We supply power leads to firms that fit out server racks. Our customers need an earthed power cord that links a rack's power distribution unit to a server or large switch: IEC 60320 C20 plug at one end, C19 connector at the other.

1. Volume: 200,000 cords a year. This is a price-driven product, so cost matters a great deal.
2. Rating: 16 A at 250 V AC, continuous. Inlet pins may reach 70 °C. The whole cord may waste 12 W at most.
3. C20 end: recess 29 x 21 mm at its floor and 20 mm deep. Line and neutral pins 5 x 2 mm, 13 mm apart; earth pin 5.3 x 2 mm, 8 mm off their row.
4. C19 end: front 28 x 20 mm and 20 mm long, same pin pattern. A square-ended 2 mm gauge pin must first touch metal between 6.45 and 8 mm behind the face.
5. Earth makes first and breaks last, by at least 2 mm. Polarity is kept from end to end.
6. Bare metal of different poles stays at least 2.5 mm apart.
7. The C19 end takes at most 60 N to push in or pull out, and at least 10 N to pull out. People change cords by hand, from the rear aisle, without tools.
8. A 60 N pull on the cable moves it no more than 2 mm in either end.
9. Neighbouring outlets stay usable: no end larger than 37 x 28 mm across, and no more than 55 mm from the back of its plug-in front to where the cable emerges.
10. Length 1.8 to 2.2 m overall; mass 420 g at most.
11. Indoor use, dry, IP20. Customers don't repair or rewire cords.
12. Delivered coiled and tied, no more than 200 mm across.

We are an ordinary cord-set maker: cable preparation, soldering, crimping, ultrasonic welding, presswork, turning, injection and insert moulding, and electrical test. Heading, plating, extrusion and toolmaking can be bought locally.

---

## What the cord has to survive

Three load cases matter: 16 A through every line and neutral joint, a hand pushing or pulling with up to 60 N, and 60 N on the cable. The C19 end also stays live when it is unplugged from the server, so its metal must sit deep behind narrow slots.

Below, y runs back along the cable from the shoulder behind each plug-in front.

## Cable: heat against mass

Loss is two conductors' resistance times 16² A², over 2 m of copper.

| Conductor | Loss, cold | Mass of cord | Verdict |
|---|---|---|---|
| 16 AWG, 1.31 mm² | 13.5 W | lighter | over 12 W |
| 14 AWG, 2.08 mm² | 8.5 W | 370 g | chosen |
| 12 AWG, 3.31 mm² | 5.3 W | 433 g from the extra copper alone | over 420 g |

At 70 °C copper resists about a fifth more, so 14 AWG loses about 10 W. I buy it as 10 mm PVC cable, 1.9 m a cord.

## Closing the ends

| Option | For | Against |
|---|---|---|
| Screwed shell | repairable | two screws an end is 800,000 a year, for a repair nobody wants |
| One shot of soft PVC | one mould an end | a solid lump up to 23 mm thick cools slowly, and a soft material holds the front |
| Stiff inner cover, then soft body | firm anchor, thin soft skin | two moulds and two shots an end |

I take the third. The inner cover is solid polypropylene, shot at low pressure over crimps, splayed cores and 4.5 mm of jacket. It leaves no hollow for the second shot to crush.

Polypropylene bonds to neither neighbour, so shape does the holding. Each front has a 24 x 17 mm spigot with three lugs on each flat. Their front faces total 6 x 3.5 x 1.3 = 27 mm², so 60 N bears at 2.2 MPa. Outside, the PVC body fills blind holes in the cover and fuses to the PVC jacket over roughly 450 mm², which puts 60 N at 0.13 MPa.

## Pins that can be crimped

The pins are solid brass with a closed crimp barrel behind. Stamping them from 2 mm strip would leave wings too thick to curl round a 1.9 mm bundle of strands. Turning them from 6.6 mm bar would waste about two thirds of the metal. Cold heading from 4 mm wire gives blade, collar and barrel in one piece.

The line and neutral pins stand 14.5 mm from the recess floor and earth 17.5 mm, so earth leads by 3 mm. Even the earth tip stays 2.5 mm inside the rim. The tips are bevelled at 10° from 2 mm to 1 mm thick.

The barrels close from 4 mm to 3.6 mm outside and press the strands to 1.47 mm, which is 82% of their copper section. The crimp begins 3.5 mm behind the plastic, and the three tails lie side by side when seen from above, so one die reaches them all.

## Contacts that grip without yielding

A single leaf pressing the pin against plastic would give one current path of 3.3 mm² and load a warm wall for years. I use two opposed leaves on a U of 0.8 mm phosphor bronze: twice the section, and the force stays in the metal.

The leaves close to 1.2 mm, so a 2 mm pin opens each by 0.4 mm. A leaf held rigidly at its root would press with 3EIδ/L³, about 40 N. The U's flanges bend too, and I estimate 16 N, still to be tested. At a friction of 0.3:

- Withdrawal: 6 leaves x 16 N x 0.3 = 29 N.
- Insertion, taking the inlet's pins to be shaped like ours: four leaves climbing a 10° bevel, 4 x 16 x tan 26.7° = 32 N, plus 10 N from earth sliding, gives 42 N. The 3 mm lead exceeds the 2.8 mm bevel, so earth has finished climbing before the others start.

Root bending is 16 x 8.5 / 0.44 = 310 MPa. With the concentration at the 1.5 mm root radius I expect about 430 MPa, against 550 MPa for hard strip.

## Keeping melt out of the springs

The contacts load into the nose from behind, already crimped. Their pockets must then be shut before the inner cover is shot. A rear cap is meant to do this: each wired contact enters a notch from the edge and shifts 3.6 mm sideways on to a tongue that fills its U. The gaps left are 0.05 mm, and 0.1 mm round the web in its seat. Polypropylene can flash through gaps like these, so trial shots must be cut open; if melt reaches the leaves, cap and seats need a closer fit. Plugs on the cap stand behind the contact's flanges and take the insertion thrust.

## Fronts that find each other

The nose and recess both have 0.5° of draft, which leaves 0.67 mm a side along the whole depth. The slots are 2.7 mm high, so a pin tip 1 mm thick, like ours, has 0.85 mm a side and enters the slot even with the nose hard over. But the leaves' mouth behind it is 2.2 mm, only 0.6 mm a side, so the tip can then catch a leaf's end: the flare must open wider than the slot.

The C20 pin layout mirrors the C19's, so the cores need not cross.

## Materials and processes

| Piece | Material | Process | What it asks of the shape |
|---|---|---|---|
| C20 shroud | PBT-GF30 V0 | injection moulded round the pins | draft, walls near 2 mm, hollows behind the floor |
| C19 nose, rear cap | PBT-GF30 V0 | injection moulded | pockets, tongues and pegs along the pull |
| Pins | C260 brass, nickel plated | cold headed | no undercut along the axis, short bore |
| Contacts | phosphor bronze, tinned | progressive die | one thickness, generous bends, open wings |
| Inner covers | PP V0 | insert moulded at low pressure | parting along the sides, cored by blind holes |
| Bodies | flexible PVC | insert moulded | ribs, panels and slits along the pull |

Glass-filled PBT stays stiff at 70 °C, which the contact seats need. At 200,000 a year each end can have its own moulds. Cable and twist tie are bought.

## Order of assembly

1. Mould the shroud round its three pins.
2. Cut and strip the cable; crimp the pins to one end, then shoot that end's inner cover and body.
3. Crimp the contacts to the other end, hook them into the rear cap and press the nose over all three.
4. Shoot this end's inner cover, then its body.
5. Test continuity, polarity and 2,000 V withstand.
6. Coil and tie.

Nothing is threaded on to the cable beforehand.

## Check against the brief

| Need | Result | Verdict |
|---|---|---|
| Cost | – | not costed; pieces, shots and tools to be priced before release |
| Waste 12 W | about 10 W hot in the cable; the joints add to it | to be tested |
| Pins 70 °C | – | to be tested |
| Interface sizes | as given; the nose narrows to 27.7 x 19.7 mm at its face by draft | met |
| Contact depth 6.45–8 mm | metal at 7.1 mm; a square 2 mm pin touches at 7.4 mm; 0.2 mm end play | met |
| Earth first by 2 mm; polarity | 3 mm at the C20; the C19's contacts lie level within 0.2 mm, so there the inlet's pins set the lead, 3 - 0.2 = 2.8 mm if they are like ours; polarity kept | met at the C20, and at the C19 with such pins |
| Poles 2.5 mm apart | 3.2 mm between contacts, 3.0 mm with play | met |
| 10–60 N by hand | 29 N out, 42 N in if no tip catches a leaf | flare to be widened, then tested |
| 60 N cable pull, 2 mm | low stresses | to be tested |
| 37 x 28 mm; 55 mm | 33.4 x 25.4 mm at the shroud's back; 48.5 mm | met |
| 1.8–2.2 m; 420 g | 2.0 m; 370 g | met |
| IP20 | slots 2.7 mm high, live metal 7 mm deep | to be tested |
| 200 mm across | coil under 180 mm | met |

Weak spots, of which grip and leaf root stay open:

- Grip depends on friction. At 0.17 withdrawal falls to 16 N, and at 0.45 insertion rises to 58 N, close to the limit and on an estimated 16 N a leaf. If the measured push passes 60 N, the leaves must be set wider apart.
- There is no latch, so a hard tug unplugs the cord.
- The leaf root works at nearly four fifths of what the strip bears, and would yield at about 20 N a leaf. The whole U's stiffness must be worked out and its loss of grip at 70 °C tested; if a leaf presses harder than that, it must be longer, and if it loses too much grip, it needs an alloy that relaxes less.
- A failed end scraps the cord.

design.py (build123d, millimetres) builds the pieces and their assembly, and ends with product, the parts list, where each made piece names the folder of its shop programs. Its other words: bodies: what moves as one, the first standing still; joins: how the copies of a body hold; flexible: thin and springy; cables: drawn only; order: each copy with the way it comes from, and how far; set: formed after fitting; in_place: wound, tied or threaded where it sits; yearly: how many are made in a year; spec: the ratings, loads, sizes and flows of such a product; tools: tool points with their payload.

FILE: design.py
"""IEC 60320 C19 to C20 power cord, 2 m, 16 A 250 V, with moulded ends, coiled and tied."""

from functools import cache
from itertools import pairwise
from math import atan2, degrees, radians, tan

from build123d import *


# In every piece of an end, y runs back along the cable from the body's front face; earth is at +z.
# Outlines are (width, height, corner radius); a row of a loft has its y in front.
DRAFT = 0.5
PITCH, EARTH_OFF = 13, 8  # IEC 60320 C19 and C20
POLES = [(PITCH / 2, -EARTH_OFF / 2), (-PITCH / 2, -EARTH_OFF / 2), (0, EARTH_OFF / 2)]  # line, neutral, earth of the C19; the C20 is its mirror

# Cable, bought: PVC, 3 x 14 AWG (2.08 mm2), 300/500 V, 1.9 m and 295 g
CABLE_D = 10
CORE_D, LAY_R, LAYS, EARTH_BOW = 3.5, 2.2, 6, 2  # the bow gives the earth core slack in each end
STRANDS_D, WIRE_D = 1.9, 1.47  # the strands loose, and crimped to 82% of their copper's section
BRUSH_Y, CRIMP_Y, CRIMP_END, CORE_Y, JACKET_Y = 8, 9, 13, 14, 25  # where strands, crimp, insulation and jacket begin

# Spigot behind either front: the inner cover closes round it and round three lugs on each flat
SPIGOT, SPIGOT_L = (24, 17, 2.5), 5.5
LUGS, LUG_PITCH, LUG_W, LUG_L, LUG_H = 3, 7.5, 3.5, 2, 1.3

# C20 shroud and blades
SHROUD, SHROUD_L, RIM_R = (33, 25, 5), 22, 0.6
RECESS, RECESS_L = (29, 21, 3), 20  # 29 x 21 at its floor is IEC 60320 C20, sheet I; as deep as the nose is long
FLOOR_Y = RECESS_L - SHROUD_L
FLOOR_T, HOLLOW, HOLLOW_Z = 3.5, (4.5, 5.5, 1.5), 3.2  # the floor and the hollows behind it
BLADE_W, EARTH_W, BLADE_T = 5, 5.3, 2  # IEC 60320 C20, whose least pins are 4.9 and 5.2 x 1.95
BLADE_L, EARTH_L = 14.5, 17.5  # earth makes first
TIP_L, TIP_W, EARTH_TIP_W, BEVEL, BEVEL_ANGLE = 1.5, 3.4, 4.7, 0.5, 10
COLLAR_D, COLLAR_Y, COLLAR_L = 6.6, -0.9, 1.2  # anchors a blade in the floor
STEM_D, BORE_D, MOUTH_D, CRIMPED_D, TAIL_END = 4, 2.3, 3.2, 3.6, 13.6  # the stem's hollow end is a crimp barrel with a funnel

# C19 nose
NOSE, NOSE_L, NOSE_EDGE = (28, 20, 4), 20, 0.4  # 28 x 20 is IEC 60320 C19
SLOT_W, EARTH_SLOT_W, SLOT_H = 6.6, 7.5, 2.7  # take the blades of an IEC 60320 C20 inlet
MARK_D, MARK_DEPTH, MARK_Z = 2.2, 0.3, 7.6
FACE_T, POCKET, POCKET_X = 2.5, (6.6, 6, 0.5), 0.7  # the leaves open freely in it
SEAT_PLAY, LEDGE_PLAY = 0.1, 0.2  # round a contact's web, and before it

# Rear cap: a comb that carries the three wired contacts into the nose and shuts their pockets
CAP, CAP_T = (22, 15, 1.5), 1.5
PLUG_L, SEAL_GAP, SHIFT = 1.5, 0.05, 3.6  # a contact enters a notch and shifts sideways on to its tongue
BOX_END, NECK_Y = SPIGOT_L - PLUG_L, SPIGOT_L + CAP_T
PEGS, PEG_Z, PEG_H, PEG_R, PEG_L = [(-9.6, 2.8), (8.4, 4.5)], 3.5, 6, 1, 3  # (x, width) of their holes
RIB_R, RIB_L, RIB_TIGHT = 0.25, 1, 0.1  # a peg is clear in its hole but for a crush rib above and below its root

# Spring contact, of hard-rolled strip: a U with a tapered leaf on each flange, a neck and a crimp barrel behind
STRIP_T, BEND_R = 0.8, 1.6
CHANNEL_H = 2 * (BEND_R + STRIP_T)
WEB_X, FLANGE_X, WING_X, NOTCH_X, BOX_Y = -4.6, 3.7, -0.3, -1.4, -2.6  # a notch frees the wings from the neck
ROOT_X, ROOT_R = -0.4, 1.5  # a leaf's inner edge runs out in a radius, clear of the web's bend
LEAF_W, LEAF_Y, LEAF_L, LEAF_ANGLE = 4.4, -3.6, 7, 8  # the leaves close to 1.2 and press a 2 mm blade with 16 N each
FLARE_L, FLARE_ANGLE = 1.1, 20  # contact begins 6.45 to 8 behind the face (IEC 60320-1 gauges)
CRIMP_W, CURL_R, TUCK = 4, 0.65, 0.55  # B crimp: the wings curl over, meet and tuck into the strands
STRANDS_X = WEB_X + CRIMP_W / 2
SEATS = [Location((x, 0, z), (0, 180 * (x < 0), 0)) for x, z in POLES]  # line and neutral turn their webs inward

# Inner cover: a solid pre-mould that pots crimps, cores and the jacket's end, and ties them to the spigot
SLEEVE = (27, SPIGOT[1] + 2 * LUG_H, 3.8)
COVER = [(1.2, *SLEEVE), (8, *SLEEVE), (14, 23, 17.5, 4.5), (24, 14.5, 15, 6), (29.5, 12.4, 12.4, 5.5)]
KEY, KEY_FLOOR = (3.2, 5, 1.2), 1  # blind holes between the poles core it out and key the body
C20_KEYS = [(-7, 10, 1), (7, 10, 1), (-4.8, 17.5, 1), (6.3, 16.5, 1), (0, 10, -1), (0, 16, -1)]  # (x, y, side)
C19_KEYS = [(-8.8, 11, 1), (3.5, 11, 1), (8.8, 11, 1), (-6.3, 18.5, 1), (5, 17.5, 1), (-8.8, 11, -1), (8.8, 11, -1)]

# Body: ribbed grip with a sunken panel and a sunken band on each flat, shoulder, slotted boot
GRIP, GRIP_L, GRIP_END, SIDE_DRAFT, EDGE = (31, 23, 4.5), 15.5, (16.5, 23, 19, 3), 2, 0.5
GROOVES, GROOVE_Y, GROOVE_PITCH, GROOVE_W, GROOVE_DEPTH = 4, 3.5, 3, 1.6, 0.8
FLAT_W, PANEL_W, PANEL_Y, PANEL_DEPTH, PANEL_RIM = 23.5, 21, 2, 0.5, 1
C20_PANELS, C19_PANELS = (12, 1.5), (13, 4)  # lengths of panel and band
SHOULDER = [(GRIP_L, 25, 23, 3), (17.5, 24.5, 23, 3.5), (23, 21.5, 22, 3.5), (29, 17.5, 20, 4)]
SHOULDER_END = (30, 13, 15, 4)
BOOT_D, BOOT_END_D, BODY_L = 15, 13.5, 48.5
SLITS, SLIT_Y, SLIT_PITCH, SLIT_W, SLIT_DRAFT, BRIDGE_W = 5, 31.5, 3.5, 1.6, 5, 3

# The ends lie on the coil, which runs clockwise from the C20: (radius, height) at each step of the bearing from +y
C20 = Location((-52.5, -23.5, 43.5), (9, -18, -4), Intrinsic.ZXY)
C19 = Location((58.5, -31, 42), (-4, -12, 149), Intrinsic.ZXY)
COIL_START, COIL_STEP, COIL_POINTS = -22.5, 45, 80
COIL = [
    (71.5, 19.5), (65, 26), (55.5, 23.5), (61, 17), (60, 15.5), (55.5, 13.5), (55.5, 10), (50, 8),
    (52.5, 12.5), (59.5, 16.5), (63, 13), (62, 6.5), (61.5, 5), (61.5, 5), (64.5, 5), (60.5, 5),
    (60.5, 5.5), (63.5, 7), (73.5, 9.5), (71, 13), (71.5, 7.5), (72, 10), (63.5, 17), (67, 13),
    (71, 8.5), (73.5, 9.5), (82, 16.5), (79, 20), (68, 24), (67.5, 25), (70.5, 25), (79.5, 16.5),
    (82.5, 10.5), (76, 20),
]

# Twist tie, (along the cable, radius, height): short end and twist, two wraps, twist and long end
TIE_D, TIE_BEARING = 1.8, 28
TIE = [
    (5.5, 71, 34.5), (4, 68, 33.5), (2.5, 66, 32.5), (1, 64, 34), (2.5, 62, 35.5), (4, 60, 34),
    (6.5, 54, 27), (6, 54, 16.5), (6, 57.5, 8), (7, 63.5, 1), (6.5, 71.5, 3.5), (4.5, 79.5, 6.5), (1.5, 81, 16.5), (-0.5, 80, 25), (-1, 71.5, 29.5),
    (-0.5, 61, 32.5), (1, 56, 25.5), (3.5, 54.5, 15), (4, 57.5, 8.5), (5, 63, 1), (4.5, 70.5, 3), (2.5, 79, 6), (-0.5, 81, 16), (-2, 79, 29),
    (0.5, 72, 32), (1.5, 68, 34.5), (2.5, 66.5, 35), (3.5, 64, 33), (1.5, 61.5, 33), (3, 59, 36), (7, 61, 35), (14, 66, 33),
]


def across(y):
    """A sketch plane square to the cable, facing the front."""
    return Plane.XZ.offset(-y)


def at(place, x, y, z):
    return (place * Pos(x, y, z)).position


def spigot():
    with BuildPart() as p:
        with BuildSketch(across(0)):
            RectangleRounded(*SPIGOT)
        extrude(amount=-SPIGOT_L)
        with BuildSketch(across(SPIGOT_L)), GridLocations(LUG_PITCH, 0, LUGS, 1):
            Rectangle(LUG_W, SLEEVE[1])
        extrude(amount=LUG_L)
    return p.part


def blade_profile(length, width, tip_w, crimped):
    """(radius, y) round a blade's axis: tip, collar, stem and the hollow tail, open or crimped."""
    tip, back, corner = FLOOR_Y - length, COLLAR_Y + COLLAR_L, Vector(width, BLADE_T).length / 2
    tail = [(STEM_D / 2, TAIL_END), (MOUTH_D / 2, TAIL_END), (BORE_D / 2, CRIMP_END)]
    if crimped:
        tail = [(STEM_D / 2, BRUSH_Y), (CRIMPED_D / 2, CRIMP_Y), (CRIMPED_D / 2, CRIMP_END), *tail[:2], (WIRE_D / 2, CRIMP_END), (WIRE_D / 2, CRIMP_Y)]
    return [(0, tip), (tip_w / 2, tip), (corner, tip + TIP_L), (corner, COLLAR_Y), (COLLAR_D / 2, COLLAR_Y), (COLLAR_D / 2, back),
            (STEM_D / 2, back), *tail, (BORE_D / 2, BRUSH_Y), (0, BRUSH_Y)]


def make_blade(length=BLADE_L, width=BLADE_W, tip_w=TIP_W, crimped=True):
    tip, face = FLOOR_Y - length, BLADE_T / 2
    with BuildPart() as p:
        with BuildSketch():
            Polygon(*blade_profile(length, width, tip_w, crimped), align=None)
        revolve(axis=Axis.Y)
        with BuildSketch(across(COLLAR_Y)):  # the flat blade
            Circle(COLLAR_D)
            Rectangle(width, BLADE_T, mode=Mode.SUBTRACT)
        extrude(amount=COLLAR_Y - tip, mode=Mode.SUBTRACT)
        with BuildSketch(Plane.YZ):  # lead-in on both faces
            Polygon((tip, face - BEVEL), (tip + BEVEL / tan(radians(BEVEL_ANGLE)), face), (tip, face), align=None)
            mirror(about=Plane.XZ)
        extrude(amount=width, both=True, mode=Mode.SUBTRACT)
    return p.part


def make_earth_blade(crimped=True):
    return make_blade(EARTH_L, EARTH_W, EARTH_TIP_W, crimped)


def blades(crimped):
    """As they stand in the shroud. No tail lies over another, so a die that closes along z reaches each from both sides."""
    return [Pos(-x, 0, z) * (make_blade if x else make_earth_blade)(crimped=crimped) for x, z in POLES]


def make_shroud():
    with BuildPart() as p:
        with BuildSketch(across(-SHROUD_L)):
            RectangleRounded(*SHROUD)
        extrude(amount=-SHROUD_L, taper=-DRAFT)
        with BuildSketch(across(FLOOR_Y)):
            RectangleRounded(*RECESS)
        extrude(amount=RECESS_L, taper=-DRAFT, mode=Mode.SUBTRACT)
        fillet(p.faces().sort_by(Axis.Y)[0].edges(), RIM_R)
        add(spigot())
        with BuildSketch(across(SPIGOT_L)), Locations([(x, HOLLOW_Z if x else -HOLLOW_Z) for x, _ in POLES]):
            RectangleRounded(*HOLLOW)
        extrude(amount=SPIGOT_L - FLOOR_Y - FLOOR_T, taper=2 * DRAFT, mode=Mode.SUBTRACT)
        add(blades(crimped=False), mode=Mode.SUBTRACT)
    return p.part


def round_end(start, reach, height):
    """An outline of that height, half round at x = start and square at x = reach."""
    with BuildSketch() as s:
        with Locations((start, 0)):
            SlotOverall(2 * (reach - start), height, align=(Align.MIN, Align.CENTER))
        split(bisect_by=Plane.YZ.offset(reach), keep=Keep.BOTTOM)
    return s.sketch


def pocket(depth):
    """Room for one contact, whose web lies in a close seat and stops against a ledge."""
    with BuildPart() as p:
        with BuildSketch(across(SPIGOT_L)):
            add(round_end(WEB_X - SEAT_PLAY, 0, CHANNEL_H + 2 * SEAT_PLAY))
        extrude(amount=depth, taper=DRAFT)
        with BuildSketch(across(BOX_Y - LEDGE_PLAY)), Locations((WEB_X, 0)):
            Rectangle(2 * STRIP_T, CHANNEL_H)
        extrude(amount=depth, taper=-DRAFT, mode=Mode.SUBTRACT)
        with BuildSketch(across(SPIGOT_L)), Locations((POCKET_X, 0)):
            RectangleRounded(*POCKET)
        extrude(amount=depth, taper=DRAFT)
    return p.part


def pegs(gap):
    with BuildSketch() as s:
        for x, width in PEGS:
            with Locations((x, PEG_Z)):
                RectangleRounded(width - 2 * gap, PEG_H - 2 * gap, PEG_R)
    return s.sketch


def make_nose():
    depth = SPIGOT_L + NOSE_L - FACE_T
    with BuildPart() as p:
        with BuildSketch(across(0)):
            RectangleRounded(*NOSE)
        extrude(amount=NOSE_L, taper=DRAFT)
        fillet(p.faces().sort_by(Axis.Y)[0].edges(), NOSE_EDGE)
        add(spigot())
        add([seat * pocket(depth) for seat in SEATS], mode=Mode.SUBTRACT)
        with BuildSketch(across(SPIGOT_L)):  # these holes core the corners and take the cap's pegs
            add(pegs(0))
        extrude(amount=depth, taper=DRAFT, mode=Mode.SUBTRACT)
        with BuildSketch(across(-NOSE_L)):
            for x, z in POLES:
                with Locations((x, z)):
                    Rectangle(SLOT_W if x else EARTH_SLOT_W, SLOT_H)
        extrude(amount=-FACE_T, mode=Mode.SUBTRACT)
        with BuildSketch(across(-NOSE_L)), Locations([(x, -MARK_Z if x else MARK_Z) for x, _ in POLES]):
            Circle(MARK_D / 2)
        extrude(amount=-MARK_DEPTH, mode=Mode.SUBTRACT)
    return p.part


def make_rear_cap(gap=SEAL_GAP):
    """A tongue fills each contact's U and the plate closes round its neck, so that no melt reaches the leaves."""
    (w, h, r), tip, back = POCKET, WEB_X + STRIP_T + gap, WEB_X - SHIFT
    places = [Location((x, z), 180 * (x < 0)) for x, z in POLES]
    tongue = round_end(tip, FLANGE_X, 2 * (BEND_R - gap))
    with BuildPart() as p:
        with BuildSketch(across(SPIGOT_L)):
            RectangleRounded(*CAP)
            for place in places:
                with Locations(place), Locations((back, 0)):  # the slot for a neck
                    Rectangle(WING_X + gap - back, CHANNEL_H + 2 * gap, align=(Align.MIN, Align.CENTER), mode=Mode.SUBTRACT)
                with Locations((at(place, (back + tip) / 2, 0, 0).X, 2 * place.position.Y)):  # the notch that leads to it
                    Rectangle(tip - back, EARTH_OFF, mode=Mode.SUBTRACT)
            add([place * tongue for place in places])
        extrude(amount=-CAP_T)
        with BuildSketch(across(SPIGOT_L)):
            add([place * tongue for place in places])
            with Locations(places), Locations((WING_X + gap, 0)):  # these plugs back the flanges and prop the pockets' walls
                RectangleRounded(POCKET_X + w / 2 - WING_X - 2 * gap, h - 2 * gap, r, align=(Align.MIN, Align.CENTER))
        extrude(amount=PLUG_L)
        with BuildSketch(across(SPIGOT_L)):
            add(pegs(gap))
        extrude(amount=PEG_L, taper=DRAFT)
        with BuildSketch(across(SPIGOT_L)), Locations([(x, PEG_Z) for x, _ in PEGS]):  # crush ribs
            with GridLocations(0, PEG_H + RIB_TIGHT - 2 * RIB_R, 1, 2):
                Circle(RIB_R)
        extrude(amount=RIB_L, taper=DRAFT)
    return p.part


def channel(y, reach, height=CHANNEL_H):
    """A section of the contact: a U whose flanges end at x = reach."""
    with BuildSketch(across(y)) as s:
        add(round_end(WEB_X, reach, height))
        add(round_end(WEB_X + STRIP_T, reach, height - 2 * STRIP_T), mode=Mode.SUBTRACT)
    return s.sketch


def leaf():
    """The upper leaf: it narrows and leans in from the flange, and flares out at its tip."""
    radius = BEND_R + STRIP_T / 2
    with BuildPart() as p:
        with BuildSketch(Plane.YZ):
            with BuildLine():
                root = Line((BOX_Y, radius), (LEAF_Y, radius))
                bend = JernArc(root @ 1, root % 1, radius, LEAF_ANGLE)
                arm = PolarLine(bend @ 1, LEAF_L, direction=bend % 1)
                throat = JernArc(arm @ 1, arm % 1, radius, -LEAF_ANGLE - FLARE_ANGLE)
                PolarLine(throat @ 1, FLARE_L, direction=throat % 1)
            trace(line_width=STRIP_T)
        extrude(amount=FLANGE_X, both=True)
        tip = p.part.bounding_box().min.Y
        with BuildSketch() as s:
            Polygon((-LEAF_W / 2, tip), (LEAF_W / 2, tip), (FLANGE_X, BOX_Y), (FLANGE_X, 0), (WEB_X, 0), (WEB_X, BOX_Y), (ROOT_X, BOX_Y), align=None)
            fillet(s.vertices().sort_by_distance((ROOT_X, BOX_Y))[0], ROOT_R)
        extrude(amount=CHANNEL_H, mode=Mode.INTERSECT)
    return p.part


def b_crimp():
    """The section of a contact's closed barrel; the strands fill its hollow."""
    with BuildSketch(across(CRIMP_Y)) as s:
        with BuildLine():
            belly = CenterArc((WEB_X + CRIMP_W / 2, 0), (CRIMP_W - STRIP_T) / 2, 180, -90)
            curl = JernArc(belly @ 1, belly % 1, CURL_R, -180)
            PolarLine(curl @ 1, TUCK, direction=curl % 1)
        trace(line_width=STRIP_T)
        mirror(about=Plane.XZ)
    return s.sketch


def make_contact(crimped=True):
    with BuildPart() as p:
        extrude(channel(BOX_END, FLANGE_X), BOX_END - BOX_Y)
        add([leaf(), leaf().mirror(Plane.XY)])
        extrude(channel(BOX_END, WING_X), BOX_END - NECK_Y)
        height = CRIMP_W if crimped else CHANNEL_H
        loft([channel(NECK_Y, WING_X), channel(BRUSH_Y, WING_X, (CHANNEL_H + height) / 2), channel(CRIMP_Y, NOTCH_X, height)], ruled=True)
        extrude(b_crimp() if crimped else channel(CRIMP_Y, WING_X), CRIMP_END - CRIMP_Y, dir=(0, 1, 0))
    return p.part


def make_conductor_end():
    """The stripped end of a core: pressed together in a blade's barrel, loose before and behind it."""
    with BuildPart() as p:
        with BuildSketch():
            Polygon((0, BRUSH_Y), (STRANDS_D / 2, BRUSH_Y), (WIRE_D / 2, CRIMP_Y), (WIRE_D / 2, CRIMP_END), (STRANDS_D / 2, CORE_Y), (0, CORE_Y), align=None)
        revolve(axis=Axis.Y)
    return p.part


def make_c19_conductor_end():
    """The same in a contact's barrel."""
    with BuildPart() as p:
        extrude(Face(b_crimp().face().inner_wires()[0]), CRIMP_END - CRIMP_Y, dir=(0, 1, 0))
        for start, end in ((BRUSH_Y, CRIMP_Y), (CRIMP_END, CORE_Y)):
            with BuildSketch(across(start)), Locations((STRANDS_X, 0)):
                Circle(STRANDS_D / 2)
            extrude(amount=start - end)
    return p.part


def lay(pole, hand):
    """Where a core leaves the jacket. hand is 1 in the C19 and -1 in the C20."""
    return Vector(0, JACKET_Y, LAY_R).rotate(Axis.Y, 120 * (pole + 1) * hand)


def fan(pole, hand):
    """Points of a core inside an end, from its crimp to the jacket."""
    x, z = POLES[pole]
    crimp, gathered = at(SEATS[pole], STRANDS_X, CORE_Y, 0) if hand > 0 else Vector(-x, CORE_Y, z), lay(pole, hand)
    bow = [] if x else [(crimp + gathered) / 2 + Vector(EARTH_BOW, 0, 0)]  # earth is the last to come taut
    return [crimp, *bow, gathered]


def bare_core(pole, hand):
    points = fan(pole, hand)
    with BuildPart() as p:
        with BuildLine():
            for a, b in pairwise(points):
                turn = TangentArc(a, (a + b) / 2, tangent=(0, 1, 0))
                TangentArc(turn @ 1, b, tangent=turn % 1)
        with BuildSketch(Plane(points[0], z_dir=(0, 1, 0))):
            Circle(CORE_D / 2)
        sweep()
    return p.part


def jacket_end():
    with BuildPart() as p:
        with BuildSketch(across(JACKET_Y)):
            Circle(CABLE_D / 2)
        extrude(amount=JACKET_Y - BODY_L)
    return p.part


def body_section(y, w, h, r):
    """A section of a body or an inner cover: its sides lean in from the parting line."""
    top = w / 2 - h / 2 * tan(radians(SIDE_DRAFT))
    with BuildSketch(across(y)) as s:
        Polygon((w / 2, 0), (top, h / 2), (-top, h / 2), (-w / 2, 0), (-top, -h / 2), (top, -h / 2), align=None)
        fillet(s.vertices().filter_by(lambda v: abs(v.Y) > h / 4), r)
    return s.sketch


def hood(keys):
    """An inner cover's outside."""
    with BuildPart() as p:
        loft([body_section(*row) for row in COVER], ruled=True)
        for x, y, side in keys:
            with BuildSketch(Plane.XY.offset(side * KEY_FLOOR)), Locations((x, y)):
                RectangleRounded(*KEY)
            extrude(amount=side * SLEEVE[1], taper=-2 * DRAFT, mode=Mode.SUBTRACT)
    return p.part


def wired_c20():
    """What the C20's inner cover is moulded over."""
    wires = [Pos(-x, 0, z) * make_conductor_end() for x, z in POLES]
    return [make_shroud(), *blades(crimped=True), *wires, *(bare_core(pole, -1) for pole in range(3)), jacket_end()]


def wired_c19():
    """What the C19's inner cover is moulded over; its pockets are shut."""
    crimps = [seat * part for part in (make_contact(), make_c19_conductor_end()) for seat in SEATS]
    return [spigot(), make_rear_cap(gap=0), *crimps, *(bare_core(pole, 1) for pole in range(3)), jacket_end()]


def make_cover(keys, wired):
    with BuildPart() as p:
        add(hood(keys))
        add(wired, mode=Mode.SUBTRACT)
    return p.solids().sort_by(SortBy.VOLUME)[-1]


def make_c20_cover():
    return make_cover(C20_KEYS, wired_c20())


def make_c19_cover():
    return make_cover(C19_KEYS, wired_c19())


def potted(keys):
    """What a body is moulded over."""
    return spigot() + hood(keys) + jacket_end()


def slit():
    """A slit round the boot, down to the jacket, less the two bridges that cross it."""
    with BuildPart() as p:
        with BuildSketch(), Locations((BOOT_D / 2, 0)):
            Trapezoid(SLIT_W, BOOT_D / 2 - CABLE_D / 4, 90 - SLIT_DRAFT, rotation=90, align=(Align.CENTER, Align.MIN))
        revolve(axis=Axis.Y)
        Box(BRIDGE_W, 2 * SLIT_W, 2 * BOOT_D, mode=Mode.SUBTRACT)
    return p.part

def make_body(keys, panel_l, band_l):
    w, h, r = GRIP
    groove = [(-GROOVE_W / 2, 0), (-GROOVE_W / 4, GROOVE_DEPTH), (GROOVE_W / 4, GROOVE_DEPTH), (GROOVE_W / 2, 0)]
    grooves = [(GROOVE_Y + k * GROOVE_PITCH + dy, depth) for k in range(GROOVES) for dy, depth in groove]
    ribs = [(0, EDGE), (EDGE, 0), *grooves, (GRIP_L - EDGE, 0), (GRIP_L, EDGE)]
    with BuildPart() as p:
        loft([*(body_section(y, w - 2 * d, h - 2 * d, r - d) for y, d in ribs), body_section(*GRIP_END)], ruled=True)
        extrude(body_section(EDGE, FLAT_W, h, EDGE), EDGE - GRIP_L)  # the grooves stop at the flats
        loft([body_section(*row) for row in SHOULDER])
        loft([body_section(*SHOULDER[-1]), body_section(*SHOULDER_END)])
        with BuildSketch(Plane.XY.offset(h / 2), Plane.XY.offset(-h / 2)):
            with Locations((0, PANEL_Y + panel_l + PANEL_RIM)):
                SlotOverall(PANEL_W, 2 * band_l)
                Rectangle(PANEL_W, band_l, align=(Align.CENTER, Align.MAX), mode=Mode.SUBTRACT)
            with Locations((0, PANEL_Y + panel_l / 2)):
                RectangleRounded(PANEL_W, panel_l, EDGE)
        extrude(amount=PANEL_DEPTH, both=True, mode=Mode.SUBTRACT)
        with Locations(across(BODY_L)):
            Cone(BOOT_END_D / 2, BOOT_D / 2, BODY_L - SHOULDER[-1][0], align=(Align.CENTER, Align.CENTER, Align.MIN))
        fillet(p.edges().sort_by(Axis.Y)[-1], EDGE)
        add([Pos(0, SLIT_Y + k * SLIT_PITCH) * Rot(0, 90 * k) * slit() for k in range(SLITS)], mode=Mode.SUBTRACT)
        add(potted(keys), mode=Mode.SUBTRACT)
    return p.part


def make_c20_body():
    return make_body(C20_KEYS, *C20_PANELS)


def make_c19_body():
    return make_body(C19_KEYS, *C19_PANELS)


def back_of(end):
    """The way the cable leaves that end."""
    return end.y_axis.direction


def make_tie():
    line, count = Edge.make_spline([Vector(point) for point in TIE]), len(TIE)
    with BuildPart() as p:
        with BuildSketch(Plane(line @ 0, z_dir=line % 0)):
            Circle(TIE_D / 2)
        sweep(path=Wire([line.trim(k / count, (k + 1) / count) for k in range(count)]))
    return p.part


@cache
def coil():
    """Planes square to the cable's centre line, from boot to boot."""
    turns = [Vector(0, r, z).rotate(Axis.Z, -COIL_START - k * COIL_STEP) for k, (r, z) in enumerate(COIL)]
    line = Edge.make_spline([at(C20, 0, BODY_L, 0), *turns, at(C19, 0, BODY_L, 0)], [back_of(C20), -back_of(C19)], scale=False)
    steps = [k / COIL_POINTS for k in range(COIL_POINTS + 1)]
    return [Plane(line @ t, (line % t).cross(Vector(0, 0, 1)), line % t) for t in steps]


def run(head, laid, tail):
    """Points and directions of a line that leaves the C20, goes round the coil and enters the C19."""
    ways = [back_of(C20)] * len(head) + [plane.z_dir for plane in coil()] + [-back_of(C19)] * len(tail)
    return [["cord", point, way] for point, way in zip(head + laid + tail, ways)]


def jacket():
    """It begins and ends inside an inner cover, and the bodies are moulded on to it."""
    return run([at(C20, 0, JACKET_Y, 0)], [plane.origin for plane in coil()], [at(C19, 0, JACKET_Y, 0)])


def core(pole):
    """One insulated core from its blade's crimp to its contact's: it gathers into the jacket, twists along it and spreads again."""
    head, tail = ([at(end, *point) for point in fan(pole, hand)] for end, hand in ((C20, -1), (C19, 1)))
    inside = Vector(0, BODY_L - JACKET_Y, 0)
    boots = (plane.to_local_coords(at(end, *(lay(pole, hand) + inside))) for plane, end, hand in ((coil()[0], C20, -1), (coil()[-1], C19, 1)))
    first, last = (degrees(atan2(v.Y, v.X)) for v in boots)
    twist = ((last - first) % 360 + 360 * LAYS) / COIL_POINTS
    laid = [plane.from_local_coords(Vector(LAY_R, 0).rotate(Axis.Z, first + k * twist)) for k, plane in enumerate(coil())]
    return run(head, laid, tail[::-1])


if __name__ == "__main__":
    blade, contact, wire, c19_wire = make_blade(), make_contact(), make_conductor_end(), make_c19_conductor_end()
    assembly = Compound(children=[
        C20 * make_shroud(),  # C20 shroud-1
        *[C20 * Pos(-x, 0, z) * blade for x, z in POLES[:2]],  # Blade
        C20 * Pos(0, 0, EARTH_OFF / 2) * make_earth_blade(),  # Earth blade-1
        *[C20 * Pos(-x, 0, z) * wire for x, z in POLES],  # Conductor end
        C20 * make_c20_cover(),  # C20 inner cover-1
        C20 * make_c20_body(),  # C20 body-1
        C19 * make_nose(),  # C19 nose-1
        *[C19 * seat * contact for seat in SEATS],  # Spring contact
        *[C19 * seat * c19_wire for seat in SEATS],  # C19 conductor end
        C19 * make_rear_cap(),  # Rear cap-1
        C19 * make_c19_cover(),  # C19 inner cover-1
        C19 * make_c19_body(),  # C19 body-1
        Rot(0, 0, -TIE_BEARING) * make_tie(),  # Twist tie-1
    ])

GREY = "#cfcec4 plastic"
BLADES = ["Blade-1", "Blade-2", "Earth blade-1"]
CONTACTS = ["Spring contact-1", "Spring contact-2", "Spring contact-3"]
C20_WIRES, C19_WIRES = ([f"{name}-{k}" for k in (1, 2, 3)] for name in ("Conductor end", "C19 conductor end"))
COPPER = {"bought": "stranded copper conductor 2.08 mm2, the cable's own, stripped 6 mm", "material": "copper", "finish": "copper"}
product = {
    "name": "IEC C19 to C20 power cord, 2 m",
    "yearly": 200000,
    "pieces": {
        # no loose pieces: the bared ends of the cable's three conductors, which run unbroken through the cores
        "Conductor end": COPPER, "C19 conductor end": COPPER,
        "C20 shroud": {"folder": "c20_shroud", "material": "PBT-GF30 V0", "finish": "black plastic"},
        "Blade": {"folder": "blade", "material": "brass C260", "finish": "nickel", "set": True},
        "Earth blade": {"folder": "earth_blade", "material": "brass C260", "finish": "nickel", "set": True},
        "C19 nose": {"folder": "c19_nose", "material": "PBT-GF30 V0", "finish": "black plastic"},
        "Spring contact": {"folder": "spring_contact", "material": "phosphor bronze", "finish": "tin", "set": True},
        "Rear cap": {"folder": "rear_cap", "material": "PBT-GF30 V0", "finish": "black plastic"},
        "C20 inner cover": {"folder": "c20_inner_cover", "material": "PP V0", "finish": "white plastic"},
        "C19 inner cover": {"folder": "c19_inner_cover", "material": "PP V0", "finish": "white plastic"},
        # a soft, flame-retardant cord compound
        "C20 body": {"folder": "c20_body", "material": "PVC", "finish": GREY},
        "C19 body": {"folder": "c19_body", "material": "PVC", "finish": GREY},
        "Twist tie": {"bought": "plastic-coated wire twist tie 1.8 x 230", "material": "PVC", "finish": "black plastic", "grams": 1, "flexible": True},
    },
    "bodies": {"cord": ["C20 body-1"]},  # cable and boots bend, and the ends move with them
    "joins": [
        *[["C20 shroud-1", b, "overmould"] for b in BLADES],
        *[[terminal, wire, "crimp"] for terminal, wire in zip(BLADES + CONTACTS, C20_WIRES + C19_WIRES)],
        ["Rear cap-1", "C19 nose-1", "press"],
        # each inner cover also pots the cores and the jacket's end, and each body is fused to the jacket
        *[["C20 inner cover-1", under, "overmould"] for under in ("C20 shroud-1", *BLADES, *C20_WIRES)],
        *[["C19 inner cover-1", under, "overmould"] for under in ("C19 nose-1", "Rear cap-1", *CONTACTS, *C19_WIRES)],
        *[["C20 body-1", under, "overmould"] for under in ("C20 shroud-1", "C20 inner cover-1")],
        *[["C19 body-1", under, "overmould"] for under in ("C19 nose-1", "C19 inner cover-1")],
    ],
    "cables": [
        {"d": CABLE_D, "finish": GREY, "through": jacket()},
        # the cores lie inside the jacket, and earth is green and yellow
        *[{"d": CORE_D, "finish": f"{hue} plastic", "through": core(pole)} for pole, hue in enumerate(("brown", "blue", "#8fb82e"))],
    ],
    # Both ends are built on the one cable. Its three contacts are crimped side by side, hooked into the rear cap, and enter the nose together.
    # The shroud, the inner covers and the bodies are not pushed on but moulded in place
    "order": [
        {"group": "C20 end", "steps": [
            {"group": "C20 front", "steps": [{"put": BLADES}, {"put": ["C20 shroud-1"], "from": -back_of(C20), "travel": 30}]},
            {"put": C20_WIRES},
            {"put": ["@C20 front"], "from": -back_of(C20), "travel": 8},
            {"put": ["C20 inner cover-1"], "from": back_of(C20), "travel": 15},
            {"put": ["C20 body-1"], "from": back_of(C20), "travel": 30}]},
        {"put": ["@C20 end"]},
        {"group": "C19 end", "steps": [
            *[{"group": f"wired {contact}", "steps": [{"put": [wire]}, {"put": [contact], "from": -(C19 * seat).x_axis.direction, "travel": 10}]}
              for contact, wire, seat in zip(CONTACTS, C19_WIRES, SEATS)],
            {"put": ["Rear cap-1"]},
            *[{"put": [f"@wired {contact}"], "path": [-SHIFT * (C19 * seat).x_axis.direction, 2 * z * C19.z_axis.direction]}
              for contact, seat, (_, z) in zip(CONTACTS, SEATS, POLES)],
            {"put": ["C19 nose-1"], "from": -back_of(C19), "travel": 20},
            {"put": ["C19 inner cover-1"], "from": back_of(C19), "travel": 15},
            {"put": ["C19 body-1"], "from": back_of(C19), "travel": 30}]},
        {"put": ["@C19 end"], "from": [0, 0, 1], "travel": 30},  # the cable is coiled
        {"put": ["Twist tie-1"], "in_place": "tied"},
    ],
    "spec": {
        "volts": 250, "watts": 4000,  # it passes these on, and loses 9 W itself
        "ip": 20, "grams": 370,  # 295 g of it is the cable
        "mates": [["C19 nose-1", "C19"], ["C20 shroud-1", "C20"]],
        "swap": {"pull": back_of(C20), "grip": "C20 body-1", "tools": False},  # the C19 comes out alike; contact friction alone holds either end
        "amps": {copy: 16 for copy in BLADES + CONTACTS},  # earth is sized alike, but carries current only in a fault
        "live": {copy: 250 for copy in CONTACTS[:2]},  # the blades are live only while the shroud covers them
    },
}
